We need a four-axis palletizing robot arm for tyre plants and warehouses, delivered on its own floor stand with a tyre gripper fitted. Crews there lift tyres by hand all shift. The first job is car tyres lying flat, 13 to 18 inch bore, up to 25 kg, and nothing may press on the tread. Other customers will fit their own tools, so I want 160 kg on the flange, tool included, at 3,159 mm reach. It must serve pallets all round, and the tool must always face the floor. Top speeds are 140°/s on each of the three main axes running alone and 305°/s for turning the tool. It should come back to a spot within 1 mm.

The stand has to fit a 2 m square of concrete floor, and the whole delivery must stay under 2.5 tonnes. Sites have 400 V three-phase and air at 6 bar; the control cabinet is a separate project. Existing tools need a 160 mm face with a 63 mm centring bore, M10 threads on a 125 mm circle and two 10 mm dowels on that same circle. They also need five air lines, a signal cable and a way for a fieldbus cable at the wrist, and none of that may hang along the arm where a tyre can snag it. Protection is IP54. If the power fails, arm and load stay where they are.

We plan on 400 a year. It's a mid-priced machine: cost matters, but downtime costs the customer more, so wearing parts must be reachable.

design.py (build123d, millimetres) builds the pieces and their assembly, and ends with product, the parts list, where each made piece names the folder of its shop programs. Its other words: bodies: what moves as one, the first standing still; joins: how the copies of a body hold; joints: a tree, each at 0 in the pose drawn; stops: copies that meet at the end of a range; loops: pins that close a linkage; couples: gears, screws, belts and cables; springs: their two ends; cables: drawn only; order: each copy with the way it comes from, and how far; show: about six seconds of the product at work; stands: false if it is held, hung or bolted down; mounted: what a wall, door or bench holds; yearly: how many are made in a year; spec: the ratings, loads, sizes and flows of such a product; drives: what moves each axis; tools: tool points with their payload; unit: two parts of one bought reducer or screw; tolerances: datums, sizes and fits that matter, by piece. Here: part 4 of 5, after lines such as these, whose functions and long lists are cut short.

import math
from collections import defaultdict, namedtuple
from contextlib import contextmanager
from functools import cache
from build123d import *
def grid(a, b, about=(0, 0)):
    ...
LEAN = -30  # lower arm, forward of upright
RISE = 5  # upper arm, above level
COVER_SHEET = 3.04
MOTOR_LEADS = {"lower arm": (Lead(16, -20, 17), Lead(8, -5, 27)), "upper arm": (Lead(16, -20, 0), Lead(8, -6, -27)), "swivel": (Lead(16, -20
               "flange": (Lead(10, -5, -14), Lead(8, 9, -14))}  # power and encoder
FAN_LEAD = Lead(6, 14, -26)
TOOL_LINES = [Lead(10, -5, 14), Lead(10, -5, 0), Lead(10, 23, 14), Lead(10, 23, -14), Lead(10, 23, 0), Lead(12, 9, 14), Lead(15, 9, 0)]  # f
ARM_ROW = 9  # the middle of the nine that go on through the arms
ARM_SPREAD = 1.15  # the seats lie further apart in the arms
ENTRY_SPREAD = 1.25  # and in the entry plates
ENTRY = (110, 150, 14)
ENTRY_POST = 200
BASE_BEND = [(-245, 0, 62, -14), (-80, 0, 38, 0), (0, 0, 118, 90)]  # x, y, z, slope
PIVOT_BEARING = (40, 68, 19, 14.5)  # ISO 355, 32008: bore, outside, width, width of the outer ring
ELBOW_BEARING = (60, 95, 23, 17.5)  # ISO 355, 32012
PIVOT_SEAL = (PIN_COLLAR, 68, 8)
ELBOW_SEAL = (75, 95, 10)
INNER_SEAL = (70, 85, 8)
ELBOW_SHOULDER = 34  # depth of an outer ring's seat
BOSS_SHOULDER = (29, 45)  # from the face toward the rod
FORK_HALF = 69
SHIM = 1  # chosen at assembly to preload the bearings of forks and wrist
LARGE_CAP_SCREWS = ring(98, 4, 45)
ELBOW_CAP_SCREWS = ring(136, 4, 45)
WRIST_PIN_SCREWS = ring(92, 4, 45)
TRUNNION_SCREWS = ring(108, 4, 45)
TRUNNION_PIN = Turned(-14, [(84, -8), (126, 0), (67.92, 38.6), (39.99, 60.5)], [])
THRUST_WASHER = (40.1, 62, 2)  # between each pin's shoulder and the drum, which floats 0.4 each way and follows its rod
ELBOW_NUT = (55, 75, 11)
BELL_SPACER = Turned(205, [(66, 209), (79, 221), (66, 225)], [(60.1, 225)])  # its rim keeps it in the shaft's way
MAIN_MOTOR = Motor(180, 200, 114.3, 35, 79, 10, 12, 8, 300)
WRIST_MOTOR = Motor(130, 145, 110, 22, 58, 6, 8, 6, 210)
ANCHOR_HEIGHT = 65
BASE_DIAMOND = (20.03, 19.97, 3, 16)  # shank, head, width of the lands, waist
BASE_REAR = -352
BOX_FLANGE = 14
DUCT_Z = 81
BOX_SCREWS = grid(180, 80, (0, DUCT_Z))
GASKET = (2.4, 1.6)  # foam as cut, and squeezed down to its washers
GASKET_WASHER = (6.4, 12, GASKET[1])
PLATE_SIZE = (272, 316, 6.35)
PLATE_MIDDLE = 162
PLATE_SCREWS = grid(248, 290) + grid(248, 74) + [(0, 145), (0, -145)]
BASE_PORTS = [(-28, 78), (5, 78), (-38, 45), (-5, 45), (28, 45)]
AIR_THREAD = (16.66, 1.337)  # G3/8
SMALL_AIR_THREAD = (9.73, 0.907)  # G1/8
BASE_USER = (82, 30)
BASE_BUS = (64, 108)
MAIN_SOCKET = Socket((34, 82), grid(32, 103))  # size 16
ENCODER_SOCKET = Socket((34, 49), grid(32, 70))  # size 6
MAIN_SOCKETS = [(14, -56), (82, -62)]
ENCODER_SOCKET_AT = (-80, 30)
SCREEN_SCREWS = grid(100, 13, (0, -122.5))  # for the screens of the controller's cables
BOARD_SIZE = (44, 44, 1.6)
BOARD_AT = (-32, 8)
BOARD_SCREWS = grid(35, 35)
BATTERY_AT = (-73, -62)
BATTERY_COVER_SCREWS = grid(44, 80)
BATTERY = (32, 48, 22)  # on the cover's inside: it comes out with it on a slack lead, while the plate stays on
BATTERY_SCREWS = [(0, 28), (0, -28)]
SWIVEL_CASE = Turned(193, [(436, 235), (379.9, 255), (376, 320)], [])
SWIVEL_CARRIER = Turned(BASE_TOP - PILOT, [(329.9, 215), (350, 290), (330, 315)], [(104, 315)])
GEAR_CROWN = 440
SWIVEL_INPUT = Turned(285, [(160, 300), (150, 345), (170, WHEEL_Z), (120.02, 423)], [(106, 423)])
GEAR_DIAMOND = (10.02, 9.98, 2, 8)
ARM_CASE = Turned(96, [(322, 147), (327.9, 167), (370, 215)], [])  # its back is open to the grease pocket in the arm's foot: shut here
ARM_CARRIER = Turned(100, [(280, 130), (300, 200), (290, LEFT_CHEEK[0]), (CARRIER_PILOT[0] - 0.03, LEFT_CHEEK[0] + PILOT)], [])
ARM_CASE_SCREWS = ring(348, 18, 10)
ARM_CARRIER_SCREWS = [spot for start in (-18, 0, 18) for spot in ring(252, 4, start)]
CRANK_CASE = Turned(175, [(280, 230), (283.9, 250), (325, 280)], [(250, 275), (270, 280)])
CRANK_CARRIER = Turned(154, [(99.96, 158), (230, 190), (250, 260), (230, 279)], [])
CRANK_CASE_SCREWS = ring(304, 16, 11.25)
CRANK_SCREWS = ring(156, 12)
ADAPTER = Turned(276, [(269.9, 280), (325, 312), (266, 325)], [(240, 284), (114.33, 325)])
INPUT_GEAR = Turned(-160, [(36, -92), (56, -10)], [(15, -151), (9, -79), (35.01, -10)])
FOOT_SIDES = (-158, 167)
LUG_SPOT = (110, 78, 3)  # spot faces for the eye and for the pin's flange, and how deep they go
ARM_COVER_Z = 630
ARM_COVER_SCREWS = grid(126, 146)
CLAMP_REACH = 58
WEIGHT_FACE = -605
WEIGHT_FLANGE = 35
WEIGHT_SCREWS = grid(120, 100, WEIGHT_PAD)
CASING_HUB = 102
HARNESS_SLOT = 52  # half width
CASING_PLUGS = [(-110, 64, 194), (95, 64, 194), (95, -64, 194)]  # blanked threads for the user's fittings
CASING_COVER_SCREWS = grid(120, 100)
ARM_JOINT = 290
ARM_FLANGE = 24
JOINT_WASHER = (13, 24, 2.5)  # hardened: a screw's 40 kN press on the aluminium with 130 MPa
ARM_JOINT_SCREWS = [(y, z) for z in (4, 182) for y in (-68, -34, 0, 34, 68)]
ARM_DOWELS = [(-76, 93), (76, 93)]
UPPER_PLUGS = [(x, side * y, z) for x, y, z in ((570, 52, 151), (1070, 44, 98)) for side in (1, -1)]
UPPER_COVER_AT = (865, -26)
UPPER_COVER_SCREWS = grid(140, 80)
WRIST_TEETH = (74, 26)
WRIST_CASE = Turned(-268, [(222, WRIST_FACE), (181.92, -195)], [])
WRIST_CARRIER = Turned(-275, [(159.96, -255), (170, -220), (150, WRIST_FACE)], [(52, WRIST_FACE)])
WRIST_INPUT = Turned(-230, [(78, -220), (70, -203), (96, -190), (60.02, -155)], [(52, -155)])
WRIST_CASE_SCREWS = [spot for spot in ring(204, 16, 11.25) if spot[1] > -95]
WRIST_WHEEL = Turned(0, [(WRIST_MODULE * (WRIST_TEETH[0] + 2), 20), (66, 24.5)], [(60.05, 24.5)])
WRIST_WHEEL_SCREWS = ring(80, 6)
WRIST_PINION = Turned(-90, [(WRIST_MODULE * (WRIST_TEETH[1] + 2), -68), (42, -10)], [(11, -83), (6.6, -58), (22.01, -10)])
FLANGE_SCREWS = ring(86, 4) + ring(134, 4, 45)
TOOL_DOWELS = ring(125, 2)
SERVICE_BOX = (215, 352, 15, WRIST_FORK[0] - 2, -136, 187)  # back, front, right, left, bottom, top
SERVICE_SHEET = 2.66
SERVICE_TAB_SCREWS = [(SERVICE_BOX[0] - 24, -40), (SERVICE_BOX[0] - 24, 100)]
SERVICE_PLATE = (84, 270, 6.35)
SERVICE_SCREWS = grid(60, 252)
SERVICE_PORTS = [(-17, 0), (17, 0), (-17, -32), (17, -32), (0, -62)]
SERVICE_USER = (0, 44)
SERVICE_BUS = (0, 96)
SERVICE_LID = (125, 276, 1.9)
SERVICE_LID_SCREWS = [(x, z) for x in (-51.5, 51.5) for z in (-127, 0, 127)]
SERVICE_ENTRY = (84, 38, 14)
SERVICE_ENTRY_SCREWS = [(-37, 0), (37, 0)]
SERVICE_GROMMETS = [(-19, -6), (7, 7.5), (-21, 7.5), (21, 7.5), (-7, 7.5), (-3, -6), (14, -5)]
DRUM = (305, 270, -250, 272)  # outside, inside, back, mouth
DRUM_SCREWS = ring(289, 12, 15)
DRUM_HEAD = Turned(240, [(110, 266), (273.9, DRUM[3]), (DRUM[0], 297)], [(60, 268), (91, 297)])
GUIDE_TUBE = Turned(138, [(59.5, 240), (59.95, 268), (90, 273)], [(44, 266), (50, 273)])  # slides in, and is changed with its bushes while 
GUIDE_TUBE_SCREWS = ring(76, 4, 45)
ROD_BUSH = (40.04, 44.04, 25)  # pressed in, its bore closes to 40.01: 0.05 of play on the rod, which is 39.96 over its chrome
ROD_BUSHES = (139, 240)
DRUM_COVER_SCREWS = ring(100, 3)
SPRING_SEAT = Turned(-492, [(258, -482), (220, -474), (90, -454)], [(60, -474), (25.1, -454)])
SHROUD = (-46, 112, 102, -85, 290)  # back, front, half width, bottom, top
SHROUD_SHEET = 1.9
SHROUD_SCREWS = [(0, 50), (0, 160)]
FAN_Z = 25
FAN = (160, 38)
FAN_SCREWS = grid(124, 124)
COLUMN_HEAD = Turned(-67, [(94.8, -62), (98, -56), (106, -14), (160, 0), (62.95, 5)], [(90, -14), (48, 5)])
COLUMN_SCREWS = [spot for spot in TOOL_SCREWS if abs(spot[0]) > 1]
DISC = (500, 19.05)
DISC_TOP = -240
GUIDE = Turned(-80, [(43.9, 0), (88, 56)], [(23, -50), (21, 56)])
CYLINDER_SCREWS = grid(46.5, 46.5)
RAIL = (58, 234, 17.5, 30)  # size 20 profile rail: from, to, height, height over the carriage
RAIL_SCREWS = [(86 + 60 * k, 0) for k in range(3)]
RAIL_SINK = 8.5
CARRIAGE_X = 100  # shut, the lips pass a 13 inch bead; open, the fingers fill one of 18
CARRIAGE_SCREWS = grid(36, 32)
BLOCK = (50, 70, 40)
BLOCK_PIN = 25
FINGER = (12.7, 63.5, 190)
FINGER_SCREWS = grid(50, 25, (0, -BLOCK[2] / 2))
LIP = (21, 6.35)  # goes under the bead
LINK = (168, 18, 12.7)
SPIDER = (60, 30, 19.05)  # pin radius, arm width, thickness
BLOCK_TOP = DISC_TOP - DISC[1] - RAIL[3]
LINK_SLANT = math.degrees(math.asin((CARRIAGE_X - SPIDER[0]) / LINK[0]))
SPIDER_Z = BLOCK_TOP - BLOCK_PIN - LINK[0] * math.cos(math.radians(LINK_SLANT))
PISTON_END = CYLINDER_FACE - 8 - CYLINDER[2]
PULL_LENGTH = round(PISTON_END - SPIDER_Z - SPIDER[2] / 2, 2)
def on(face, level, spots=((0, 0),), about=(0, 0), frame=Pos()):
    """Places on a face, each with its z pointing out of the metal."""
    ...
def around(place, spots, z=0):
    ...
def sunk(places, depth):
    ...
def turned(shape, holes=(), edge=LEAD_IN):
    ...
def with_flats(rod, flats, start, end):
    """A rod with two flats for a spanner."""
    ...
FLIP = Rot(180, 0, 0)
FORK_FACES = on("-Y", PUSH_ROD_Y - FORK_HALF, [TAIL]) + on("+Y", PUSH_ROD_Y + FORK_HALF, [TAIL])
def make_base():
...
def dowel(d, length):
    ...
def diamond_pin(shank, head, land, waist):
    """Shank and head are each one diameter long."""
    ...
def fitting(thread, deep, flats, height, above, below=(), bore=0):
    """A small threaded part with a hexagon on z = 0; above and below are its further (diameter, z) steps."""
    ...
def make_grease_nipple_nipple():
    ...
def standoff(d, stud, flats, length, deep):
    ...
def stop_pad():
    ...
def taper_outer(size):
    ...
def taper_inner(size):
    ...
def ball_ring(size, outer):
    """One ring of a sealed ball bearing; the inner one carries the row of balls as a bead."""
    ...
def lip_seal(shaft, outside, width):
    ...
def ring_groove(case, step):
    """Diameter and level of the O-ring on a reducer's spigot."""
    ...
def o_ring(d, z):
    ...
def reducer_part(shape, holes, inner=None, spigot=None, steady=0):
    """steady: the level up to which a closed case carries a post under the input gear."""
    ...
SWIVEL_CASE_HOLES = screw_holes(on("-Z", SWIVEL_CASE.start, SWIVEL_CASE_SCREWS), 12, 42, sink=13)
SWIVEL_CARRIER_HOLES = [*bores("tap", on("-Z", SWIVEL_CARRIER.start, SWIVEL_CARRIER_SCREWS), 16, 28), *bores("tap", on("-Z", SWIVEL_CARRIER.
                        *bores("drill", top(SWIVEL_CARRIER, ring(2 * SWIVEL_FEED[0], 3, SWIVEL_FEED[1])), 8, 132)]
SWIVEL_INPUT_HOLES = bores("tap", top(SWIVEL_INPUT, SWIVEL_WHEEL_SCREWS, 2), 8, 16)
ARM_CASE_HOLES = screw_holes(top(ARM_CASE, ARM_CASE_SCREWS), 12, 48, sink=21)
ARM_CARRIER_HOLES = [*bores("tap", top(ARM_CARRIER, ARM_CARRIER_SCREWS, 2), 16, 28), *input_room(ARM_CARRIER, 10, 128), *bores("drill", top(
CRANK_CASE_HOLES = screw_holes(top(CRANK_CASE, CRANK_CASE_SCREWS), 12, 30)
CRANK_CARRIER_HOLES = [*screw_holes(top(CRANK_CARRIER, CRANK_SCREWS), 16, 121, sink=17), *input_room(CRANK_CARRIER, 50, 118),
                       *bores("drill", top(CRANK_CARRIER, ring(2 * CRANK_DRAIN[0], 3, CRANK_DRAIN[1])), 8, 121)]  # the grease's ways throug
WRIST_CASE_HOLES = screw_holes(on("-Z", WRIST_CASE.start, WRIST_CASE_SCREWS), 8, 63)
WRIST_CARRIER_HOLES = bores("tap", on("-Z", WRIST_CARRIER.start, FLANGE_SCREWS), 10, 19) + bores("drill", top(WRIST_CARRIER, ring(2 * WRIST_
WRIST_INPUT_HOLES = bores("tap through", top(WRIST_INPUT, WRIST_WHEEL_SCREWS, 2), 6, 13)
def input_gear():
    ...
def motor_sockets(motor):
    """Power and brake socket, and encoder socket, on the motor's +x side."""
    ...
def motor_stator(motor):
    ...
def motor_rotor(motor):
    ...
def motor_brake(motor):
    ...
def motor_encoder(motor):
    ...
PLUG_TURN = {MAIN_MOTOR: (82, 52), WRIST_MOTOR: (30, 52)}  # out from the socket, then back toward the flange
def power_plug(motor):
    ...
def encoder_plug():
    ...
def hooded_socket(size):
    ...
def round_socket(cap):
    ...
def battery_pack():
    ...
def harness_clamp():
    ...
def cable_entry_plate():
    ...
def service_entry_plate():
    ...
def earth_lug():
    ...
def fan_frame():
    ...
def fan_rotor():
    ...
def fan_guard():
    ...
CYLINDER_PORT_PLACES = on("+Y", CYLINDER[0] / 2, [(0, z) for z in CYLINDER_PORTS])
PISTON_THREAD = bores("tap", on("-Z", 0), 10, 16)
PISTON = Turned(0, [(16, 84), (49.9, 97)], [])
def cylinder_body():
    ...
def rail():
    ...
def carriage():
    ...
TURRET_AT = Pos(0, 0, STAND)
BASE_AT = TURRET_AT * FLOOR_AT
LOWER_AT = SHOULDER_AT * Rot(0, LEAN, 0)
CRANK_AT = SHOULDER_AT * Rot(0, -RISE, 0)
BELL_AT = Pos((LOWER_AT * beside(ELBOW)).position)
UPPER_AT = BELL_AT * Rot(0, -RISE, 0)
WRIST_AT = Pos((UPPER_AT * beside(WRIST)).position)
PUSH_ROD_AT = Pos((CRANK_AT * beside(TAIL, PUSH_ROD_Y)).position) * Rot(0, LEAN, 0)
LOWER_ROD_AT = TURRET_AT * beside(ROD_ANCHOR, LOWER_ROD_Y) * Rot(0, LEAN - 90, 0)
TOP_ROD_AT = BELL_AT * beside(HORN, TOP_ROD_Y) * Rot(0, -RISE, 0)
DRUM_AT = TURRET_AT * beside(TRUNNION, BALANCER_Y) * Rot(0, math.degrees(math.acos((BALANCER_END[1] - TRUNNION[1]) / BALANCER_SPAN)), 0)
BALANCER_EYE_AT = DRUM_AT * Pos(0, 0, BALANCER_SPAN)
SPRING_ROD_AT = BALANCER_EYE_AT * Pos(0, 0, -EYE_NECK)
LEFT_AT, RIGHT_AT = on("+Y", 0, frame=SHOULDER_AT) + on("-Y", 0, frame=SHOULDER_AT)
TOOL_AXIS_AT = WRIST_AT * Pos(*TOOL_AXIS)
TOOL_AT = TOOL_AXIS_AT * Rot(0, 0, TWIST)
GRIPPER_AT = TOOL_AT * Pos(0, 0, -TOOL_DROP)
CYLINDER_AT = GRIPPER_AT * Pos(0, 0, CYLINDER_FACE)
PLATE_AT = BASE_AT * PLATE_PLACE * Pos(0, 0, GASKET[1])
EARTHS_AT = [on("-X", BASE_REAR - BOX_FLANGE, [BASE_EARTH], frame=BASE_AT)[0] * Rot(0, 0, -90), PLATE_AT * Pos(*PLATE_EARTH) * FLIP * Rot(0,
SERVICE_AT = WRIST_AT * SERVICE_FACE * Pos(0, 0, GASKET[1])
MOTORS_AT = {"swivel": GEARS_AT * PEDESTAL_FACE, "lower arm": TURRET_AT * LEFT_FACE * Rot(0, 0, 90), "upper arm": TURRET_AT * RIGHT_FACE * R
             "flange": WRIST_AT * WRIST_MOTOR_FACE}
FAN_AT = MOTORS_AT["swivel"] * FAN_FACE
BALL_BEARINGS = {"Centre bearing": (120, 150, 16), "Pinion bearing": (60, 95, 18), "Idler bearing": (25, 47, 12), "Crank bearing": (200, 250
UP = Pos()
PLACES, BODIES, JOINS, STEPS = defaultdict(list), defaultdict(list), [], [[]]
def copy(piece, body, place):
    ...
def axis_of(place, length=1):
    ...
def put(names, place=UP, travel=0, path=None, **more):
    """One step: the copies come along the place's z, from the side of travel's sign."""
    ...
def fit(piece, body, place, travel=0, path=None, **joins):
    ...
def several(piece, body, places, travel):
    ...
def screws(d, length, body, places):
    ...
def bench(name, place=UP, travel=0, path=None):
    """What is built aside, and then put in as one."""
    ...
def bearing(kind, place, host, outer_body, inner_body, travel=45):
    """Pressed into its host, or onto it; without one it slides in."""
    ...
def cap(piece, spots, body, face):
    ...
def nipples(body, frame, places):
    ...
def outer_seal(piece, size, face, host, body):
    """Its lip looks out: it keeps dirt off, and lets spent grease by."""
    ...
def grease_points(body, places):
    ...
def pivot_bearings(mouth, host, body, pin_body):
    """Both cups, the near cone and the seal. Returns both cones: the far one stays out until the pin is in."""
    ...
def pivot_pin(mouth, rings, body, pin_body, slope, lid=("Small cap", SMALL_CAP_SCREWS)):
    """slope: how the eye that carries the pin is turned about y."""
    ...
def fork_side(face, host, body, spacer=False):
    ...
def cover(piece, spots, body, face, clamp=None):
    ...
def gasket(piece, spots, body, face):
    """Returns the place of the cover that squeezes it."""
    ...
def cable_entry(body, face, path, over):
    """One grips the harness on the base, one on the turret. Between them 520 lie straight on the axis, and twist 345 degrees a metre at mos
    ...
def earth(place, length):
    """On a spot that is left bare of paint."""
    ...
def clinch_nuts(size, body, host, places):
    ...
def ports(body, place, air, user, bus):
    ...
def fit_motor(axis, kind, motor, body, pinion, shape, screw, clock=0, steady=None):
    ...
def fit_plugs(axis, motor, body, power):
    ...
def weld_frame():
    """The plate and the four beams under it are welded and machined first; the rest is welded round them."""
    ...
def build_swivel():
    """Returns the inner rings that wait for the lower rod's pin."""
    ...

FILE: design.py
def build_fan():
    at = MOTORS_AT["swivel"]
    sides = [on(face, side * MAIN_MOTOR.square / 2, SHROUD_SCREWS, frame=at) for face, side in (("+Y", 1), ("-Y", -1))]
    for places in sides:
        several("Shroud standoff", "turret", places, 12)
    with bench("fan", FAN_AT, 200):
        clinch_nuts(4, "turret", fit("Fan shroud", "turret", at), around(FAN_AT * FLIP, FAN_SCREWS, SHROUD_SHEET))
        put([copy("Fan frame", "turret", FAN_AT), copy("Fan rotor", "fan", FAN_AT)], FAN_AT, 10)
        fit("Fan guard", "turret", FAN_AT * Pos(0, 0, FAN[1]), 10)
        screws(4, 45, "turret", around(FAN_AT, FAN_SCREWS, FAN[1] + 2))
    for places in sides:
        several("Button screw", "turret", sunk(places, MAIN_MOTOR.square / 2 - SHROUD[2] - SHROUD_SHEET), 14)


def build_shoulder():
    case_at, carrier_at, eye_mouth = on("+Y", 0, frame=LOWER_AT)[0], on("-Y", 0, frame=CRANK_AT)[0], BALANCER_EYE_AT * BALANCER_EYE_MOUTH
    with bench("lower arm", path=[[0, -5, 0], [0, 0, 600]]):
        fit("Lower arm", "lower arm", LOWER_AT)
        with bench("balancer eye", path=[[0, LUG_SPOT[2], 0], axis_of(DRUM_AT, -120)]):
            rings = pivot_bearings(eye_mouth, fit("Balancer eye", "balancer rod", BALANCER_EYE_AT), "balancer rod", "lower arm")
            nipples("balancer rod", BALANCER_EYE_AT, [BALANCER_GREASE])
        pivot_pin(eye_mouth, rings, "balancer rod", "lower arm", LEAN)
        journal = bearing("Crank bearing", LEFT_AT * Pos(0, 0, FOOT_SIDES[0] + 1), None, "lower arm", "crank", -30)
        with bench("crank", path=[[0, 50, 0], [-400, 0, -200]]):
            crank = fit("Crank", "crank", CRANK_AT, press=journal)
            fork_side(CRANK_AT * FORK_FACES[1], crank, "crank", spacer=True)
            nipples("crank", CRANK_AT, CRANK_GREASE)
            fit("Outlet plug", "crank", CRANK_AT * CRANK_OUTLET, 12)
        with bench("arm reducer", case_at, 80):
            put([copy("Arm reducer case", "lower arm", case_at), copy("Arm reducer carrier", "turret", LEFT_AT)])
            fit("Arm O-ring", "lower arm", case_at, -70)
        screws(12, 50, "lower arm", around(case_at, ARM_CASE_SCREWS, 194))
        for place in (*PAD_PLACES, FOLD_PAD, STRETCH_PAD):
            fit("Stop pad", "lower arm", LOWER_AT * place, 25)
        cover("Lower arm cover", ARM_COVER_SCREWS, "lower arm", LOWER_AT * ARM_COVER_FACE, clamp=UP)
    screws(16, 90, "turret", around(TURRET_AT * LEFT_FACE, ARM_CARRIER_SCREWS, -22))
    grease_points("turret", [TURRET_AT * place for place in ARM_GREASE])
    fit_motor("lower arm", "Main motor", MAIN_MOTOR, "turret", "Arm reducer input gear", INPUT_GEAR, 90)
    with bench("crank reducer", RIGHT_AT, 180):
        put([copy("Crank reducer case", "turret", RIGHT_AT), copy("Crank reducer carrier", "crank", carrier_at)])
        fit("Crank O-ring", "turret", RIGHT_AT, -100)
    screws(16, 130, "crank", around(carrier_at, CRANK_SCREWS, 262))
    fit("Motor adapter", "turret", RIGHT_AT, 60)
    screws(12, 80, "turret", around(RIGHT_AT, CRANK_CASE_SCREWS, ADAPTER.outside[1][1]))
    grease_points("turret", [RIGHT_AT * place for place in ADAPTER_GREASE])
    fit_motor("upper arm", "Main motor", MAIN_MOTOR, "turret", "Crank reducer input gear", INPUT_GEAR, 90)


def elbow_side(face, host, body):
    bearing("Elbow bearing", face * Pos(0, 0, -ELBOW_SHOULDER), host, body, "lower arm")
    outer_seal("Elbow seal", ELBOW_SEAL, face, host, body)


def build_arm():
    """Upper arm, bell crank and push rod. Returns the bell crank's inner rings, back and front."""
    shaft_at, = on("+Y", 0, frame=BELL_AT)
    with bench("upper arm", LOWER_AT, 300):
        casing = fit("Elbow casing", "upper arm", UPPER_AT)
        for face in HUB_FACES:
            fit("Inner elbow seal", "upper arm", UPPER_AT * face * Pos(0, 0, HARNESS_SLOT + 1 - CASING_HUB), 55, press=casing)
        fit("Elbow spacer", "lower arm", shaft_at, 180)
        for face in HUB_FACES:
            elbow_side(UPPER_AT * face, casing, "upper arm")
        fork_side(UPPER_AT * FORK_FACES[1], casing, "upper arm", spacer=True)
        nipples("upper arm", UPPER_AT, CASING_GREASE + ELBOW_GREASE)
        for place in on("+X", ARM_JOINT - 10, ARM_DOWELS, frame=UPPER_AT):
            fit("Dowel", "upper arm", place, 20, press=casing)
        arm = fit("Upper arm", "upper arm", UPPER_AT, path=[axis_of(place, 30)])
        seats = on("+X", ARM_JOINT + ARM_FLANGE, ARM_JOINT_SCREWS, frame=UPPER_AT)
        several("Joint washer", "upper arm", seats, 10)
        screws(12, 45, "upper arm", sunk(seats, -JOINT_WASHER[2]))
        several("Blanking screw", "upper arm", [UPPER_AT * Pos(*spot) for spot in CASING_PLUGS + UPPER_PLUGS], 12)
        for face in EAR_FACES:
            bearing("Pivot bearing", UPPER_AT * face * Pos(0, 0, -BOSS_SHOULDER[0]), arm, "upper arm", "wrist")
            outer_seal("Pivot seal", PIVOT_SEAL, UPPER_AT * face, arm, "upper arm")
        cover("Casing cover", CASING_COVER_SCREWS, "upper arm", UPPER_AT * CASING_COVER_FACE)
        cover("Upper arm cover", UPPER_COVER_SCREWS, "upper arm", UPPER_AT * UPPER_COVER_FACE, clamp=Rot(0, 0, 90))
    fit("Seal sleeve", "lower arm", shaft_at, 100)
    fit("Elbow shaft", "lower arm", shaft_at, -440, press="Lower arm-1")
    with bench("bell crank", shaft_at, 100):
        bell = fit("Bell crank", "bell crank", BELL_AT)
        elbow_side(BELL_AT * BELL_FACES[0], bell, "bell crank")
        fit("Bell spacer", "lower arm", shaft_at, 70)
        bearing("Elbow bearing", shaft_at * Pos(0, 0, BELL_SPACER.outside[-1][1]), bell, "bell crank", "lower arm")
        back = pivot_bearings(BELL_AT * BELL_BACK_MOUTH, bell, "bell crank", "lower rod")
        front = pivot_bearings(BELL_AT * BELL_FRONT_MOUTH, bell, "bell crank", "top rod")
        nipples("bell crank", BELL_AT, BELL_GREASE)
    fit("Elbow nut", "lower arm", shaft_at * Pos(0, 0, 248), 25)
    cap("Elbow cap", ELBOW_CAP_SCREWS, "bell crank", BELL_AT * BELL_FACES[1])
    cap("Elbow cap", ELBOW_CAP_SCREWS, "lower arm", LOWER_AT * ELBOW_CAP_FACE)
    fit("Push rod", "push rod", PUSH_ROD_AT, path=[[0, -1.5, 0], [-300, 0, 60]])
    for frame, host, body in ((CRANK_AT, "Crank-1", "crank"), (UPPER_AT, casing, "upper arm")):
        fit("Fork pin", "push rod", frame * FORK_FACES[0] * Pos(0, 0, -FORK_HALF), 135)
        fork_side(frame * FORK_FACES[0], host, body)
    return back, front


def build_balancer():
    with bench("balancer", DRUM_AT, -600):
        drum = fit("Balancer drum", "balancer", DRUM_AT)
        for face in DRUM_FACES:
            fit("Trunnion bearing", "balancer", DRUM_AT * face * Pos(0, 0, -21), 25, press=drum)
        with bench("spring rod", DRUM_AT, 520):
            fit("Balancer rod", "balancer rod", SPRING_ROD_AT)
            fit("Spring seat", "balancer rod", SPRING_ROD_AT, -70)
            fit("Seat nut", "balancer rod", SPRING_ROD_AT * Pos(0, 0, SPRING_SEAT.inside[0][1]) * FLIP, 35)
        for piece in ("Outer spring", "Middle spring", "Inner spring"):
            fit(piece, "balancer", DRUM_AT * Pos(0, 0, SPRING_START), 500)
        with bench("drum head", DRUM_AT, 230):
            fit("Drum head", "balancer", DRUM_AT)
            with bench("guide tube", DRUM_AT, 165):
                guide = fit("Guide tube", "balancer", DRUM_AT)
                for z, travel in zip(ROD_BUSHES, (-30, 40)):
                    fit("Rod bush", "balancer", DRUM_AT * Pos(0, 0, z), travel, press=guide)
                fit("Rod wiper", "balancer", DRUM_AT * Pos(0, 0, GUIDE_TUBE.inside[0][1]), 15, press=guide)
            several("Screw M5x12", "balancer", around(DRUM_AT, GUIDE_TUBE_SCREWS, GUIDE_TUBE.outside[-1][1]), 40)
            fit("Breather", "balancer", DRUM_AT * BREATHER, 10)
        screws(8, 40, "balancer", around(DRUM_AT, DRUM_SCREWS, DRUM_HEAD.outside[-1][1]))
    for side, face in zip(("right", "left"), TRUNNION_FACES):
        pin_at = TURRET_AT * face * FLIP
        with bench(f"{side} trunnion", pin_at, -62):
            fit("Trunnion pin", "turret", pin_at)
            fit("Thrust washer", "turret", pin_at * Pos(0, 0, TRUNNION_PIN.outside[2][1]), 25)
            nipples("turret", pin_at, [TRUNNION_GREASE])
        screws(6, 20, "turret", around(TURRET_AT * face, TRUNNION_SCREWS, 8))
    cover("Drum cover", DRUM_COVER_SCREWS, "balancer", on("-Z", DRUM[2], frame=DRUM_AT)[0])


def build_service_box():
    with bench("service box", path=[[0, -20, 0], [0, 0, 45], [0, -300, 0]]):
        box = fit("Service box", "wrist", WRIST_AT)
        for size, places in SERVICE_NUTS:
            clinch_nuts(size, "wrist", box, [WRIST_AT * place * FLIP for place in sunk(places, SERVICE_SHEET)])
        fit("Service back", "wrist", WRIST_AT, path=[[0, 110, 0]], weld=box)
    several("Button screw", "wrist", on("-Y", SERVICE_BOX[3] - SERVICE_SHEET, SERVICE_TAB_SCREWS, frame=WRIST_AT), 14)
    fit("Service entry", "wrist", WRIST_AT * SERVICE_ENTRY_FACE, 30)
    screws(4, 20, "wrist", around(WRIST_AT * SERVICE_ENTRY_FACE, SERVICE_ENTRY_SCREWS, SERVICE_ENTRY[2]))
    gasket("Service gasket", SERVICE_SCREWS, "wrist", WRIST_AT * SERVICE_FACE)
    with bench("service plate", SERVICE_AT, 30):
        fit("Service plate", "wrist", SERVICE_AT)
        ports("wrist", SERVICE_AT * Pos(0, 0, SERVICE_PLATE[2]), SERVICE_PORTS, SERVICE_USER, SERVICE_BUS)
    screws(5, 16, "wrist", around(SERVICE_AT, SERVICE_SCREWS, SERVICE_PLATE[2]))
    lid_at = gasket("Lid gasket", SERVICE_LID_SCREWS, "wrist", WRIST_AT * SERVICE_LID_FACE)
    fit("Service lid", "wrist", lid_at, 10)
    screws(4, 10, "wrist", around(lid_at, SERVICE_LID_SCREWS, SERVICE_LID[2]))

def build_wrist():
    """Returns the horn's inner rings."""
    wheel_at = TOOL_AXIS_AT * Rot(0, 0, -90)
    with bench("wrist", path=[[200, 0, 0]]):
        housing = fit("Wrist housing", "wrist", WRIST_AT)
        horn = pivot_bearings(WRIST_AT * HORN_MOUTH, housing, "wrist", "top rod")
        fit("Pivot seal", "wrist", TOOL_AXIS_AT * Pos(0, 0, -141) * FLIP, -15, press=housing)
        with bench("wrist reducer", UP, -60):
            put([copy("Wrist reducer case", "wrist", TOOL_AXIS_AT), copy("Wrist reducer carrier", "flange", TOOL_AT), copy("Wrist reducer centre gear", "flange input", wheel_at)])
            fit("Wrist O-ring", "wrist", TOOL_AXIS_AT, 60)
            fit("Wrist wheel", "flange input", wheel_at * Pos(0, 0, -190), 40)
            screws(6, 20, "flange input", around(wheel_at, WRIST_WHEEL_SCREWS, -179))
            bearing("Wheel bearing", TOOL_AXIS_AT * Pos(0, 0, WRIST_WHEEL.outside[-1][1] - 190), "Wrist reducer centre gear-1", "wrist", "flange input", 15)
        screws(8, 80, "wrist", on("-Z", WRIST_CASE.start, WRIST_CASE_SCREWS, frame=TOOL_AXIS_AT))
        with bench("tool flange", UP, -150):
            fit("Wrist tube", "flange", TOOL_AT, 15, press=fit("Tool flange", "flange", GRIPPER_AT))
        screws(10, 30, "flange", on("-Z", 11, FLANGE_SCREWS, frame=GRIPPER_AT))
        fit("Grease nipple", "wrist", WRIST_AT * WRIST_INLET, 10)
        fit("Blanking screw", "flange", GRIPPER_AT * WRIST_OUTLET, 10)
        nipples("wrist", WRIST_AT, [HORN_GREASE])
        build_service_box()
        fit_motor("flange", "Wrist motor", WRIST_MOTOR, "wrist", "Wrist pinion", WRIST_PINION, 40, clock=90 + 180 / WRIST_TEETH[1])
        fit_plugs("flange", WRIST_MOTOR, "wrist", "Wrist power plug")
    for face in WRIST_FACES:
        pin_at = WRIST_AT * face * Pos(0, 0, SHIM) * FLIP
        fit("Wrist shim", "wrist", WRIST_AT * face, 10)
        fit("Wrist pin", "wrist", pin_at, -80)
        screws(8, 25, "wrist", around(WRIST_AT * face, WRIST_PIN_SCREWS, SHIM + 10))
        nipples("wrist", pin_at, [WRIST_PIN_GREASE])
    return horn


def build_connectors():
    fit("Connector box", "base", BASE_AT, path=[axis_of(PLATE_AT, 200)])
    screws(8, 30, "base", on("-X", BASE_REAR - BOX_FLANGE, BOX_SCREWS, frame=BASE_AT))
    cable_entry("base", BASE_AT * BOX_ENTRY, [axis_of(PLATE_AT, 100), [0, 0, 15], axis_of(PLATE_AT, 70)], over=Rot(0, 0, 180))
    earth(EARTHS_AT[0], 25)
    gasket("Box gasket", PLATE_SCREWS, "base", BASE_AT * PLATE_PLACE)
    outside, board = PLATE_AT * Pos(0, 0, PLATE_SIZE[2]), PLATE_AT * Pos(*BOARD_AT) * FLIP
    with bench("connector plate", PLATE_AT, 40):
        fit("Connector plate", "base", PLATE_AT)
        ports("base", outside, BASE_PORTS, BASE_USER, BASE_BUS)
        several("Main connector", "base", around(outside, MAIN_SOCKETS), 22)
        fit("Encoder connector", "base", outside * Pos(*ENCODER_SOCKET_AT), 22)
        screws(4, 10, "base", around(outside, SOCKET_SCREWS, 5) + around(outside, SCREEN_SCREWS))
        earth(EARTHS_AT[1], 8)
        several("Board standoff", "base", around(board, BOARD_SCREWS), 8)
        fit("Backup board", "base", board * Pos(0, 0, 10), 5)
        screws(3, 8, "base", around(board, BOARD_SCREWS, 10 + BOARD_SIZE[2]))
    screws(6, 16, "base", around(outside, PLATE_SCREWS))
    hatch = gasket("Battery gasket", BATTERY_COVER_SCREWS, "base", outside * Pos(*BATTERY_AT))
    with bench("battery", hatch, 100):
        fit("Battery cover", "base", hatch)
        fit("Battery pack", "base", hatch * FLIP, 10)
        screws(3, 8, "base", around(hatch * FLIP, BATTERY_SCREWS, 5))
    screws(4, 10, "base", around(hatch, BATTERY_COVER_SCREWS, COVER_SHEET))


def finger_pins(turn):
    """The link's pin in the spider, and that in the finger's block."""
    return on("-Y", 0, [(SPIDER[0], SPIDER_Z), (CARRIAGE_X, BLOCK_TOP - BLOCK_PIN)], frame=GRIPPER_AT * turn)


def build_gripper():
    at, under = GRIPPER_AT, DISC_TOP - DISC[1]
    for place in on("-Z", 7, TOOL_DOWELS, frame=at):
        fit("Dowel", "flange", place, 15, press="Tool flange-1")
    with bench("column", UP, -30):
        column = fit("Column", "flange", at)
        fit("Column head", "flange", at, 10, weld=column)
        fit("Column foot", "flange", at * Pos(0, 0, DISC_TOP), -10, weld=column)
    for place in on("-Z", COLUMN_HEAD.outside[2][1], COLUMN_SCREWS, frame=at):
        x, y, _ = place.position - at.position
        fit("Screw M10x25", "flange", place, path=[[0, 0, -30], [x, y, 0]])
    with bench("gripper", UP, -200):
        fit("Gripper disc", "flange", at * Pos(0, 0, under))
        with bench("guide", UP, 90):
            fit("Guide bush", "flange", at * Pos(0, 0, DISC_TOP + GUIDE.start), -35, press=fit("Rod guide", "flange", at * Pos(0, 0, DISC_TOP)))
        with bench("cylinder", UP, 330):
            put([copy("Air cylinder body", "flange", CYLINDER_AT), copy("Air cylinder rod", "spider", at * Pos(0, 0, PISTON_END))])
            fit("Pull rod", "spider", at * Pos(0, 0, PISTON_END - PULL_LENGTH), -20)
        screws(8, 90, "flange", on("-Z", under, CYLINDER_SCREWS, frame=at))
        fit("Spider", "spider", at * Pos(0, 0, SPIDER_Z - SPIDER[2] / 2), -40)
        fit("Spider nut", "spider", at * Pos(0, 0, SPIDER_Z - SPIDER[2] / 2) * FLIP, 20)
        for k, turn in enumerate(FINGER_TURNS, 1):
            finger, rail_at, block_at = f"finger {k}", at * turn * Pos(0, 0, under) * FLIP, at * turn * Pos(CARRIAGE_X, 0, BLOCK_TOP)
            bar_at, outward = block_at * Pos((BLOCK[0] + FINGER[0]) / 2, 0), block_at * Rot(0, 90, 0)
            _, runner = put([copy("Rail", "flange", rail_at), copy("Carriage", finger, rail_at * Pos(CARRIAGE_X, 0))], rail_at, 30)
            covered, *free = around(rail_at, RAIL_SCREWS, RAIL[2] - RAIL_SINK)
            screws(5, 16, "flange", free)
            put([copy("Screw M5x16", "flange", covered)], covered, 40, aside={runner: axis_of(outward, 40)})
            fit("Finger block", finger, block_at, -20)
            screws(5, 45, finger, on("-Z", -BLOCK[2], CARRIAGE_SCREWS, frame=block_at))
            low, high = finger_pins(turn)
            fit("Finger link", f"link {k}", low * Rot(0, 0, 90 - LINK_SLANT) * Pos(0, 0, -LINK[2] / 2), path=[axis_of(outward, 60)])
            for piece, body, pin_at, width in (("Spider pin", "spider", low, SPIDER[1]), ("Block pin", finger, high, BLOCK[1])):
                fit(piece, body, pin_at * Pos(0, 0, -width / 2), width + 12)
                fit("Pin nut", body, pin_at * Pos(0, 0, -width / 2) * FLIP, 12)
            with bench(finger, outward, 30):
                bar = fit("Finger", finger, bar_at)
                for piece, z in (("Finger lip", -FINGER[2]), ("Finger rest", -(BLOCK[2] + LIP[1]) / 2)):
                    fit(piece, finger, bar_at * Pos(FINGER[0] / 2, 0, z), path=[axis_of(outward, 10)], weld=bar)
            screws(6, 25, finger, on("+X", FINGER[0] / 2, FINGER_SCREWS, frame=bar_at))
    screws(12, 35, "flange", on("-Z", under, COLUMN_SCREWS, frame=at))
    several("Hose fitting", "flange", [CYLINDER_AT * place for place in CYLINDER_PORT_PLACES], 35)


def build_robot():
    weld_frame()
    anchor = build_swivel()
    build_shoulder()
    build_balancer()
    back, front = build_arm()
    fit("Counterweight", "crank", CRANK_AT, path=[axis_of(CRANK_AT * Rot(0, -90, 0), 100)])
    screws(16, 60, "crank", on("+X", WEIGHT_FACE + WEIGHT_FLANGE, WEIGHT_SCREWS, frame=CRANK_AT))
    fit("Lower rod", "lower rod", LOWER_ROD_AT, 150)
    pivot_pin(TURRET_AT * ANCHOR_MOUTH, anchor, "turret", "lower rod", LEAN)
    pivot_pin(BELL_AT * BELL_BACK_MOUTH, back, "bell crank", "lower rod", LEAN)
    horn = build_wrist()
    fit("Top rod", "top rod", TOP_ROD_AT, 150)
    pivot_pin(BELL_AT * BELL_FRONT_MOUTH, front, "bell crank", "top rod", -RISE)
    pivot_pin(WRIST_AT * HORN_MOUTH, horn, "wrist", "top rod", -RISE, ("Large cap", LARGE_CAP_SCREWS))
    build_fan()
    for axis in ("swivel", "lower arm", "upper arm"):
        fit_plugs(axis, MAIN_MOTOR, "turret", "Main power plug")
    build_connectors()
    build_gripper()


build_robot()


# Harness and hoses

def spot_of(place, *at):
    return [round(v, 3) for v in (place * Pos(*at)).position] if at else [round(v, 3) for v in place.position]


def via(body, frame, at, way):
    return [body, spot_of(frame, *at), [round(v, 4) for v in ((frame * Pos(*way)).position - frame.position).normalized()]]


def lane(body, frame, lead, spread, *stations):
    """A lead's points in a bundle whose middle runs through stations (x, y, z, slope)."""
    return [via(body, frame * Pos(x, y, z) * Rot(0, -slope, 0), (0, spread * lead.column, spread * lead.row), (1, 0, 0)) for x, y, z, slope in stations]


def through_base(start, lead):
    """From the back of the connector plate through the duct, and up the swivel's axis."""
    drop = [via("base", BASE_AT, (-456, -0.7 * start[0], start[1] + PLATE_MIDDLE - 52), (0, 0, -1))] if start[1] > 60 else []
    wall, posts = BASE_REAR - BOX_FLANGE, GEAR_CROWN + ENTRY_POST
    return [via("base", PLATE_AT, (*start, PLATE_SIZE[2] - 18), (0, 0, -1)), *drop,
            *lane("base", BASE_AT, lead, ENTRY_SPREAD, (wall - ENTRY[2], 0, DUCT_Z, 0), (wall, 0, DUCT_Z, 0)), *lane("base", BASE_AT, lead, 1, *BASE_BEND),
            *lane("turret", TURRET_AT, lead, 1, (0, 0, posts - 80, 90)), *lane("turret", TURRET_AT, lead, ENTRY_SPREAD, (0, 0, posts, 90), (0, 0, posts + ENTRY[2], 90))]


def through_arms(lead):
    lead = lead._replace(row=lead.row - ARM_ROW)
    return [*lane("turret", TURRET_AT, lead, ARM_SPREAD, (52, 8, 765, 36)),
            *lane("lower arm", LOWER_AT, lead, ARM_SPREAD, (15, 16, -20, 45), (75, 10, 290, 90), (CLAMP_REACH - 39, 0, ARM_COVER_Z, 90), (32, 0, 805, 90), (20, 0, 1045, 97), (-74, 0, 1240, 100)),
            *lane("upper arm", UPPER_AT, lead, ARM_SPREAD, (0, 0, 86, 10), (ARM_JOINT, 0, 93, 0), (UPPER_COVER_AT[0], 0, UPPER_COVER_AT[1] + CLAMP_REACH, -2), (1345, 0, 4, -6))]


def plug_end(axis, motor, body, power):
    socket = MOTORS_AT[axis] * motor_sockets(motor)[not power]
    out, back = PLUG_TURN[motor]
    return via(body, socket, (0, -back, out), (0, 1, 0)) if power else via(body, socket, (0, 0, 34), (0, 0, -1))


def cable(d, points, finish="black rubber"):
    return {"d": d, "finish": finish, "through": points}


def harness():
    turret, wrist = (lambda *p: via("turret", TURRET_AT, *p)), (lambda *p: via("wrist", WRIST_AT, *p))
    pins = lambda k, row: (MAIN_SOCKETS[k][0], MAIN_SOCKETS[k][1] + 20 * row - 30)
    encoder_pins = grid(16, 24, ENCODER_SOCKET_AT)

    def to_window(start, lead, side, x, z, bow):
        """Over the top of the entry plate in a bow (x, y of its far side), under crank and balancer, and out through a cheek."""
        near, level = Vector(-ENTRY_SPREAD * lead.row, ENTRY_SPREAD * lead.column), GEAR_CROWN + ENTRY_POST + ENTRY[2]
        half = (Vector(bow) - near) / 2
        return [*through_base(start, lead), turret(tuple(near + half + (0, 0, level + half.length)), tuple(half)), turret((*bow, level), (0, 0, -1)),
                turret((bow[0] + 12, bow[1] + side * 4 * lead.d, level - 4 * lead.d), (0.2, side, -0.1)), turret((x, side * 290, z), (0, side, 0))]

    cables = []
    # shoulder motors
    for row, (axis, side, power_bow, encoder_bow) in enumerate((("lower arm", 1, (135, 24), (85, 44)), ("upper arm", -1, (160, 0), (95, -46)))):
        power, encoder = MOTOR_LEADS[axis]
        loop = [via("turret", MOTORS_AT[axis], (215, 34 * side, 190), (-0.3, 0, 1)), via("turret", MOTORS_AT[axis], (150, 10 * side, 282), (-1, -0.2 * side, 0))]
        cables.append(cable(power.d, [*to_window(pins(0, row), power, side, 205, 628, power_bow), plug_end(axis, MAIN_MOTOR, "turret", True)]))
        cables.append(cable(encoder.d, [*to_window(encoder_pins[row], encoder, side, 180, 632, encoder_bow), *loop, plug_end(axis, MAIN_MOTOR, "turret", False)]))
    # swivel motor and its fan
    motor, (power, encoder) = lambda *p: via("turret", MOTORS_AT["swivel"], *p), MOTOR_LEADS["swivel"]
    cables.append(cable(power.d, [*to_window(pins(0, 2), power, -1, 152, 622, (135, -24)), motor((186, 75, 105), (0, -1, 0)), plug_end("swivel", MAIN_MOTOR, "turret", True)]))
    cables.append(cable(encoder.d, [*to_window(encoder_pins[2], encoder, -1, 132, 632, (78, -66)), motor((135, 110, 180), (0.3, -0.6, 0.7)), motor((150, 25, 270), (-0.2, -0.8, 0.5)),
                                    plug_end("swivel", MAIN_MOTOR, "turret", False)]))
    cables.append(cable(FAN_LEAD.d, [*to_window(pins(1, 0), FAN_LEAD, -1, 135, 556, (-10, -86)), motor((131, FAN[0] / 2, FAN_Z), (0, -1, 0))], "grey plastic"))
    # wrist motor
    to_wrist, (power, encoder) = lambda start, lead: through_base(start, lead) + through_arms(lead), MOTOR_LEADS["flange"]
    cables.append(cable(power.d, [*to_wrist(pins(1, 2), power), wrist((170, -16, -92), (1, 0, -0.1)), wrist((295, -16, -92), (1, 0, 0)), wrist((342, -60, -88), (0.2, -1, 0.1)),
                                  plug_end("flange", WRIST_MOTOR, "wrist", True)]))
    cables.append(cable(encoder.d, [*to_wrist(encoder_pins[3], encoder), wrist((170, -8, -70), (1, 0, 0)), wrist((300, -12, 60), (0.8, 0, 0.6)), wrist((375, -58, 97), (0, -1, 0)),
                                    plug_end("flange", WRIST_MOTOR, "wrist", False)]))
    # five air lines, the user cable and the fieldbus tube: in the service box, the higher a line's port, the wider its bow
    entry = lambda *p: via("wrist", WRIST_AT * SERVICE_ENTRY_FACE, *p)
    for start, end, line, grommet in zip([*BASE_PORTS, BASE_USER, BASE_BUS], [*SERVICE_PORTS, SERVICE_USER, SERVICE_BUS], TOOL_LINES, SERVICE_GROMMETS):
        gripped = [entry((*grommet, z), (0, 0, -1)) for z in (SERVICE_ENTRY[2], -SERVICE_SHEET)]
        cables.append(cable(line.d, [*to_wrist(start, line), *gripped, entry(((grommet[0] + end[0]) / 2, 78 + end[1] / 2, -78 - 0.4 * end[1]), (0, 1, 0)),
                                     via("wrist", SERVICE_AT, (*end, SERVICE_PLATE[2] - 18), (0, 0, 1))], "black rubber" if end == SERVICE_USER else "grey plastic"))
    # the gripper's two hoses, long enough to wind round the column as the flange makes its full turn
    slack = [[((-225, -15, -120), (0, 0, -1)), ((-170, 65, DISC_TOP + 6), (0.4, 1, 0)), ((-65, 175, DISC_TOP + 12), (1, 0.1, 0.3))],
             [((-95, 55, -70), (0.4, 1, -0.3)), ((-70, 195, -135), (0.2, 1, 0)), ((-40, 235, -90), (0.6, -0.3, 0.7))]]
    for port, inlet, bight in zip(SERVICE_PORTS[:2], CYLINDER_PORT_PLACES, slack):
        cables.append(cable(6, [via("wrist", SERVICE_AT, (*port, SERVICE_PLATE[2] + 20), (0, 0, 1)), wrist((110, 10 - port[0], 100), (-1, -1, 0)), wrist((80, -52 - port[0] / 4, 20), (0, 0, -1)),
                                wrist((92, -52 - port[0] / 4, -190), (-0.1, 0, -1)), *(via("flange", GRIPPER_AT, *at) for at in bight),
                                via("flange", CYLINDER_AT * inlet, (0, 0, 19), (0, 0, -1))], "#4f9fc8 plastic"))
    # earth, from the power connector to base and connector plate
    for lug, side in zip(EARTHS_AT, (8, -8)):
        cables.append(cable(5, [via("base", PLATE_AT * Pos(side, 0), (*pins(0, 3), PLATE_SIZE[2] - 18), (0, 0, -1)), via("base", lug, (18, 0, 2.8), (-1, 0, 0))], "#9bc53d plastic"))
    # battery to board, with a bight that lets the cover come 150 away; board to the encoder connector
    inside = lambda *p: via("base", PLATE_AT, *p)
    for pole, colour in ((-1.25, "red plastic"), (1.25, "black plastic")):
        way = [((*BATTERY_AT, PLATE_SIZE[2] + GASKET[1] - BATTERY[2]), (0, 0, -1)), ((-85, -115, -55), (0, 0, -1)), ((-92, -75, -95), (0, 1, 0)), ((-75, -25, -50), (0.4, 0.5, 0.7)),
               ((BOARD_AT[0] + 14, BOARD_AT[1] + 6, -11.6), (0, 0, 1))]
        cables.append(cable(1.6, [via("base", PLATE_AT * Pos(pole, 0), *at) for at in way], colour))
    cables.append(cable(4, [inside((BOARD_AT[0] - 12, BOARD_AT[1], -11.6), (0, 0, -1)), inside((-62, 19, -33), (-0.85, 0.5, 0)), inside((*ENCODER_SOCKET_AT, PLATE_SIZE[2] - 18), (0, 0, 1))]))
    return cables


def placed(piece, shape):
    return [place * shape for place in PLACES[piece]]


if __name__ == "__main__":
    assembly = Compound(children=[
        *placed("Frame side", make_frame_side()),  # Frame side
        *placed("Frame corner", make_frame_corner()),  # Frame corner
        *placed("Long beam", make_long_beam()),  # Long beam
        *placed("Cross beam", make_cross_beam()),  # Cross beam
        *placed("Short beam", make_short_beam()),  # Short beam
        *placed("Frame foot", make_frame_foot()),  # Frame foot
        *placed("Frame pad", make_frame_pad()),  # Frame pad
        *placed("Frame plate", make_frame_plate()),  # Frame plate
        *placed("Turret", make_turret()),  # Turret
        *placed("Gear plate", make_gear_plate()),  # Gear plate
        *placed("Idler pin", make_idler_pin()),  # Idler pin
        *placed("Idler", make_idler()),  # Idler
        *placed("Idler spacer", make_idler_spacer()),  # Idler spacer
        *placed("Gear case", make_gear_case()),  # Gear case
        *placed("Swivel wheel", make_swivel_wheel()),  # Swivel wheel
        *placed("Swivel tube", make_swivel_tube()),  # Swivel tube
        *placed("Harness sleeve", make_harness_sleeve()),  # Harness sleeve
        *placed("Base", make_base()),  # Base
        *placed("Swivel pinion", make_swivel_pinion()),  # Swivel pinion
        *placed("Lower arm", make_lower_arm()),  # Lower arm
        *placed("Balancer eye", make_balancer_eye()),  # Balancer eye
        *placed("Rod pin", make_rod_pin()),  # Rod pin
        *placed("Small cap", make_small_cap()),  # Small cap
        *placed("Crank", make_crank()),  # Crank
        *placed("Large cap", make_large_cap()),  # Large cap
        *placed("Lower arm cover", make_lower_arm_cover()),  # Lower arm cover
        *placed("Motor adapter", make_motor_adapter()),  # Motor adapter
        *placed("Balancer drum", make_balancer_drum()),  # Balancer drum
        *placed("Balancer rod", make_balancer_rod()),  # Balancer rod
        *placed("Spring seat", make_spring_seat()),  # Spring seat
        *placed("Outer spring", make_outer_spring()),  # Outer spring
        *placed("Middle spring", make_middle_spring()),  # Middle spring
        *placed("Inner spring", make_inner_spring()),  # Inner spring
        *placed("Drum head", make_drum_head()),  # Drum head
        *placed("Guide tube", make_guide_tube()),  # Guide tube
        *placed("Trunnion pin", make_trunnion_pin()),  # Trunnion pin
        *placed("Drum cover", make_drum_cover()),  # Drum cover
        *placed("Elbow casing", make_elbow_casing()),  # Elbow casing
        *placed("Upper arm", make_upper_arm()),  # Upper arm
        *placed("Casing cover", make_casing_cover()),  # Casing cover
        *placed("Upper arm cover", make_upper_arm_cover()),  # Upper arm cover
        *placed("Elbow shaft", make_elbow_shaft()),  # Elbow shaft
        *placed("Elbow spacer", make_elbow_spacer()),  # Elbow spacer
        *placed("Bell spacer", make_bell_spacer()),  # Bell spacer
        *placed("Seal sleeve", make_seal_sleeve()),  # Seal sleeve
        *placed("Bell crank", make_bell_crank()),  # Bell crank
        *placed("Elbow cap", make_elbow_cap()),  # Elbow cap
        *placed("Push rod", make_push_rod()),  # Push rod
        *placed("Fork pin", make_fork_pin()),  # Fork pin
        *placed("Fork spacer", make_fork_spacer()),  # Fork spacer
        *placed("Counterweight", make_counterweight()),  # Counterweight
        *placed("Lower rod", make_lower_rod()),  # Lower rod
        *placed("Wrist housing", make_wrist_housing()),  # Wrist housing
        *placed("Wrist wheel", make_wrist_wheel()),  # Wrist wheel
        *placed("Tool flange", make_tool_flange()),  # Tool flange
        *placed("Wrist tube", make_wrist_tube()),  # Wrist tube
        *placed("Service box", make_service_box()),  # Service box
        *placed("Service back", make_service_back()),  # Service back
        *placed("Service gasket", make_service_gasket()),  # Service gasket
        *placed("Lid gasket", make_lid_gasket()),  # Lid gasket
        *placed("Service plate", make_service_plate()),  # Service plate
        *placed("Service lid", make_service_lid()),  # Service lid
        *placed("Wrist pinion", make_wrist_pinion()),  # Wrist pinion
        *placed("Wrist pin", make_wrist_pin()),  # Wrist pin
        *placed("Wrist shim", make_wrist_shim()),  # Wrist shim
        *placed("Top rod", make_top_rod()),  # Top rod
        *placed("Fan shroud", make_fan_shroud()),  # Fan shroud
        *placed("Connector box", make_connector_box()),  # Connector box
        *placed("Box gasket", make_box_gasket()),  # Box gasket
        *placed("Connector plate", make_connector_plate()),  # Connector plate
        *placed("Battery gasket", make_battery_gasket()),  # Battery gasket
        *placed("Battery cover", make_battery_cover()),  # Battery cover
        *placed("Backup board", make_backup_board()),  # Backup board
        *placed("Column", make_column()),  # Column
        *placed("Column head", make_column_head()),  # Column head
        *placed("Column foot", make_column_foot()),  # Column foot
        *placed("Gripper disc", make_gripper_disc()),  # Gripper disc
        *placed("Rod guide", make_rod_guide()),  # Rod guide
        *placed("Pull rod", make_pull_rod()),  # Pull rod
        *placed("Spider", make_spider()),  # Spider
        *placed("Finger block", make_finger_block()),  # Finger block
        *placed("Finger link", make_finger_link()),  # Finger link
        *placed("Finger", make_finger()),  # Finger
        *placed("Finger lip", make_finger_lip()),  # Finger lip
        *placed("Finger rest", make_finger_rest()),  # Finger rest
        *placed("Floor anchor", dowel(16, ANCHOR_HEIGHT)),  # Floor anchor
        *placed("Anchor washer", sleeve(17, 30, 3)),  # Anchor washer
        *placed("Anchor nut", nut(16, 24, 14.8)),  # Anchor nut
        *placed("Pivot bearing outer ring", taper_outer(PIVOT_BEARING)),  # Pivot bearing outer ring
        *placed("Pivot bearing inner ring", taper_inner(PIVOT_BEARING)),  # Pivot bearing inner ring
        *placed("Pivot seal", lip_seal(*PIVOT_SEAL)),  # Pivot seal
        *placed("Idler bearing outer ring", ball_ring(BALL_BEARINGS["Idler bearing"], outer=True)),  # Idler bearing outer ring
        *placed("Idler bearing inner ring", ball_ring(BALL_BEARINGS["Idler bearing"], outer=False)),  # Idler bearing inner ring
        *placed("Dowel", dowel(10, 20)),  # Dowel
        *placed("Base dowel", dowel(20, 40)),  # Base dowel
        *placed("Diamond pin", diamond_pin(*GEAR_DIAMOND)),  # Diamond pin
        *placed("Base diamond pin", diamond_pin(*BASE_DIAMOND)),  # Base diamond pin
        *placed("Tube seal", lip_seal(100, 120, 12)),  # Tube seal
        *placed("Grease nipple", fitting(10, 5.5, 11, 3, [(5, 6.5), (6.5, 10.5)])),  # Grease nipple
        *placed("Grease plug", fitting(10, 8, 13, 6, [])),  # Grease plug
        *placed("Pivot nipple", make_grease_nipple_nipple()),  # Pivot nipple
        *placed("Blanking screw", set_screw(6, 6, 2.3)),  # Blanking screw
        *placed("Outlet plug", set_screw(10, 8, 4)),  # Outlet plug
        *placed("Swivel reducer case", reducer_part(SWIVEL_CASE, SWIVEL_CASE_HOLES, SWIVEL_CARRIER, spigot=1)),  # Swivel reducer case
        *placed("Swivel reducer carrier", reducer_part(SWIVEL_CARRIER, SWIVEL_CARRIER_HOLES, SWIVEL_INPUT)),  # Swivel reducer carrier
        *placed("Swivel reducer centre gear", reducer_part(SWIVEL_INPUT, SWIVEL_INPUT_HOLES)),  # Swivel reducer centre gear
        *placed("Swivel O-ring", o_ring(*ring_groove(SWIVEL_CASE, 1))),  # Swivel O-ring
        *placed("Centre bearing outer ring", ball_ring(BALL_BEARINGS["Centre bearing"], outer=True)),  # Centre bearing outer ring
        *placed("Centre bearing inner ring", ball_ring(BALL_BEARINGS["Centre bearing"], outer=False)),  # Centre bearing inner ring
        *placed("Base washer", sleeve(21, 37, 3)),  # Base washer
        *placed("Thread plug", set_screw(20, 20, 9)),  # Thread plug
        *placed("Main motor stator", motor_stator(MAIN_MOTOR)),  # Main motor stator
        *placed("Main motor brake", motor_brake(MAIN_MOTOR)),  # Main motor brake
        *placed("Main motor encoder", motor_encoder(MAIN_MOTOR)),  # Main motor encoder
        *placed("Main motor rotor", motor_rotor(MAIN_MOTOR)),  # Main motor rotor
        *placed("Pinion bearing outer ring", ball_ring(BALL_BEARINGS["Pinion bearing"], outer=True)),  # Pinion bearing outer ring
        *placed("Pinion bearing inner ring", ball_ring(BALL_BEARINGS["Pinion bearing"], outer=False)),  # Pinion bearing inner ring

        *placed("Cable entry", cable_entry_plate()),  # Cable entry
        *placed("Entry post", standoff(6, 10, 10, ENTRY_POST, 11)),  # Entry post
        *placed("Pivot nut", lock_nut(40, 58, 9)),  # Pivot nut
        *placed("Crank bearing outer ring", ball_ring(BALL_BEARINGS["Crank bearing"], outer=True)),  # Crank bearing outer ring
        *placed("Crank bearing inner ring", ball_ring(BALL_BEARINGS["Crank bearing"], outer=False)),  # Crank bearing inner ring
        *placed("Fork shim", sleeve(60, 67.8, SHIM)),  # Fork shim
        *placed("Arm reducer case", reducer_part(ARM_CASE, ARM_CASE_HOLES, ARM_CARRIER, spigot=1, steady=155)),  # Arm reducer case
        *placed("Arm reducer carrier", reducer_part(ARM_CARRIER, ARM_CARRIER_HOLES)),  # Arm reducer carrier
        *placed("Arm O-ring", o_ring(*ring_groove(ARM_CASE, 1))),  # Arm O-ring
        *placed("Stop pad", stop_pad()),  # Stop pad
        *placed("Harness clamp", harness_clamp()),  # Harness clamp
        *placed("Button screw", button_screw()),  # Button screw
        *placed("Arm reducer input gear", input_gear()),  # Arm reducer input gear
        *placed("Crank reducer case", reducer_part(CRANK_CASE, CRANK_CASE_HOLES, CRANK_CARRIER, spigot=1)),  # Crank reducer case
        *placed("Crank reducer carrier", reducer_part(CRANK_CARRIER, CRANK_CARRIER_HOLES)),  # Crank reducer carrier
        *placed("Crank O-ring", o_ring(*ring_groove(CRANK_CASE, 1))),  # Crank O-ring
        *placed("Crank reducer input gear", input_gear()),  # Crank reducer input gear
        *placed("Trunnion bearing", sleeve(40.03, 50, 20)),  # Trunnion bearing
        *placed("Seat nut", nylon_nut(24, 36, 21.5)),  # Seat nut
        *placed("Rod bush", sleeve(*ROD_BUSH)),  # Rod bush
        *placed("Rod wiper", lip_seal(40, 50, 7)),  # Rod wiper
        *placed("Breather", fitting(SMALL_AIR_THREAD[0], 6, 13, 4, [(11, 8)])),  # Breather
        *placed("Thrust washer", sleeve(*THRUST_WASHER)),  # Thrust washer
        *placed("Elbow bearing outer ring", taper_outer(ELBOW_BEARING)),  # Elbow bearing outer ring
        *placed("Elbow bearing inner ring", taper_inner(ELBOW_BEARING)),  # Elbow bearing inner ring
        *placed("Elbow seal", lip_seal(*ELBOW_SEAL)),  # Elbow seal
        *placed("Inner elbow seal", lip_seal(*INNER_SEAL)),  # Inner elbow seal
        *placed("Elbow nut", lock_nut(*ELBOW_NUT)),  # Elbow nut
        *placed("Joint washer", sleeve(*JOINT_WASHER)),  # Joint washer
        *placed("Wrist reducer case", reducer_part(WRIST_CASE, WRIST_CASE_HOLES, WRIST_CARRIER, spigot=1)),  # Wrist reducer case
        *placed("Wrist reducer carrier", reducer_part(WRIST_CARRIER, WRIST_CARRIER_HOLES, WRIST_INPUT)),  # Wrist reducer carrier
        *placed("Wrist reducer centre gear", reducer_part(WRIST_INPUT, WRIST_INPUT_HOLES)),  # Wrist reducer centre gear
        *placed("Wrist O-ring", o_ring(*ring_groove(WRIST_CASE, 1))),  # Wrist O-ring
        *placed("Wheel bearing outer ring", ball_ring(BALL_BEARINGS["Wheel bearing"], outer=True)),  # Wheel bearing outer ring
        *placed("Wheel bearing inner ring", ball_ring(BALL_BEARINGS["Wheel bearing"], outer=False)),  # Wheel bearing inner ring
        *placed("Service entry", service_entry_plate()),  # Service entry
        *placed("Clinch nut M5", clinch_nut(5)),  # Clinch nut M5
        *placed("Air port", fitting(AIR_THREAD[0], 6, 22, 14, [(15, 20)], [(10, -18)], bore=6)),  # Air port
        *placed("User connector", round_socket(26)),  # User connector
        *placed("Fieldbus outlet", round_socket(14)),  # Fieldbus outlet
        *placed("Wrist motor stator", motor_stator(WRIST_MOTOR)),  # Wrist motor stator
        *placed("Wrist motor brake", motor_brake(WRIST_MOTOR)),  # Wrist motor brake
        *placed("Wrist motor encoder", motor_encoder(WRIST_MOTOR)),  # Wrist motor encoder
        *placed("Wrist motor rotor", motor_rotor(WRIST_MOTOR)),  # Wrist motor rotor
        *placed("Wrist power plug", power_plug(WRIST_MOTOR)),  # Wrist power plug
        *placed("Encoder plug", encoder_plug()),  # Encoder plug
        *placed("Shroud standoff", standoff(6, 10, 10, 12, 11)),  # Shroud standoff
        *placed("Clinch nut M4", clinch_nut(4)),  # Clinch nut M4
        *placed("Fan frame", fan_frame()),  # Fan frame
        *placed("Fan rotor", fan_rotor()),  # Fan rotor
        *placed("Fan guard", fan_guard()),  # Fan guard
        *placed("Main power plug", power_plug(MAIN_MOTOR)),  # Main power plug
        *placed("Earth lug", earth_lug()),  # Earth lug
        *placed("Gasket washer", sleeve(*GASKET_WASHER)),  # Gasket washer
        *placed("Main connector", hooded_socket(MAIN_SOCKET)),  # Main connector
        *placed("Encoder connector", hooded_socket(ENCODER_SOCKET)),  # Encoder connector
        *placed("Board standoff", standoff(3, 6, 5.5, 10, 7)),  # Board standoff
        *placed("Battery pack", battery_pack()),  # Battery pack
        *placed("Guide bush", sleeve(20.03, 23.04, 30)),  # Guide bush
        *placed("Air cylinder body", cylinder_body()),  # Air cylinder body
        *placed("Air cylinder rod", with_flats(turned(PISTON, PISTON_THREAD), 13, 0, 7)),  # Air cylinder rod
        *placed("Spider nut", nylon_nut(12, 18, 10.8)),  # Spider nut
        *placed("Rail", rail()),  # Rail
        *placed("Carriage", carriage()),  # Carriage
        *placed("Spider pin", shoulder_screw(SPIDER[1])),  # Spider pin
        *placed("Pin nut", nylon_nut(6, 10, 5.2)),  # Pin nut
        *placed("Block pin", shoulder_screw(BLOCK[1])),  # Block pin
        *placed("Hose fitting", fitting(SMALL_AIR_THREAD[0], 6, 13, 5, [(11.8, 19)], bore=4.5)),  # Hose fitting
        *placed("Screw M3x8", cap_screw(3, 8)),  # Screw M3x8
        *placed("Screw M4x10", cap_screw(4, 10)),  # Screw M4x10
        *placed("Screw M4x20", cap_screw(4, 20)),  # Screw M4x20
        *placed("Screw M4x45", cap_screw(4, 45)),  # Screw M4x45
        *placed("Screw M5x12", cap_screw(5, 12)),  # Screw M5x12
        *placed("Screw M5x16", cap_screw(5, 16)),  # Screw M5x16
        *placed("Screw M5x45", cap_screw(5, 45)),  # Screw M5x45
        *placed("Screw M6x8", cap_screw(6, 8)),  # Screw M6x8
        *placed("Screw M6x16", cap_screw(6, 16)),  # Screw M6x16
        *placed("Screw M6x20", cap_screw(6, 20)),  # Screw M6x20
        *placed("Screw M6x25", cap_screw(6, 25)),  # Screw M6x25
        *placed("Screw M6x40", cap_screw(6, 40)),  # Screw M6x40
        *placed("Screw M8x25", cap_screw(8, 25)),  # Screw M8x25
        *placed("Screw M8x30", cap_screw(8, 30)),  # Screw M8x30
        *placed("Screw M8x35", cap_screw(8, 35)),  # Screw M8x35
        *placed("Screw M8x40", cap_screw(8, 40)),  # Screw M8x40
        *placed("Screw M8x70", cap_screw(8, 70)),  # Screw M8x70
        *placed("Screw M8x80", cap_screw(8, 80)),  # Screw M8x80
        *placed("Screw M8x90", cap_screw(8, 90)),  # Screw M8x90
        *placed("Screw M8x100", cap_screw(8, 100)),  # Screw M8x100
        *placed("Screw M10x25", cap_screw(10, 25)),  # Screw M10x25
        *placed("Screw M10x30", cap_screw(10, 30)),  # Screw M10x30
        *placed("Screw M12x35", cap_screw(12, 35)),  # Screw M12x35
        *placed("Screw M12x40", cap_screw(12, 40)),  # Screw M12x40
        *placed("Screw M12x45", cap_screw(12, 45)),  # Screw M12x45
        *placed("Screw M12x50", cap_screw(12, 50)),  # Screw M12x50
        *placed("Screw M12x80", cap_screw(12, 80)),  # Screw M12x80
        *placed("Screw M16x60", cap_screw(16, 60)),  # Screw M16x60
        *placed("Screw M16x90", cap_screw(16, 90)),  # Screw M16x90
        *placed("Screw M16x130", cap_screw(16, 130)),  # Screw M16x130
        *placed("Screw M20x65", cap_screw(20, 65)),  # Screw M20x65
    ])

BLUE, WHITE, BLACK = "#0f62c8 paint", "#e9eaec paint", "black paint"
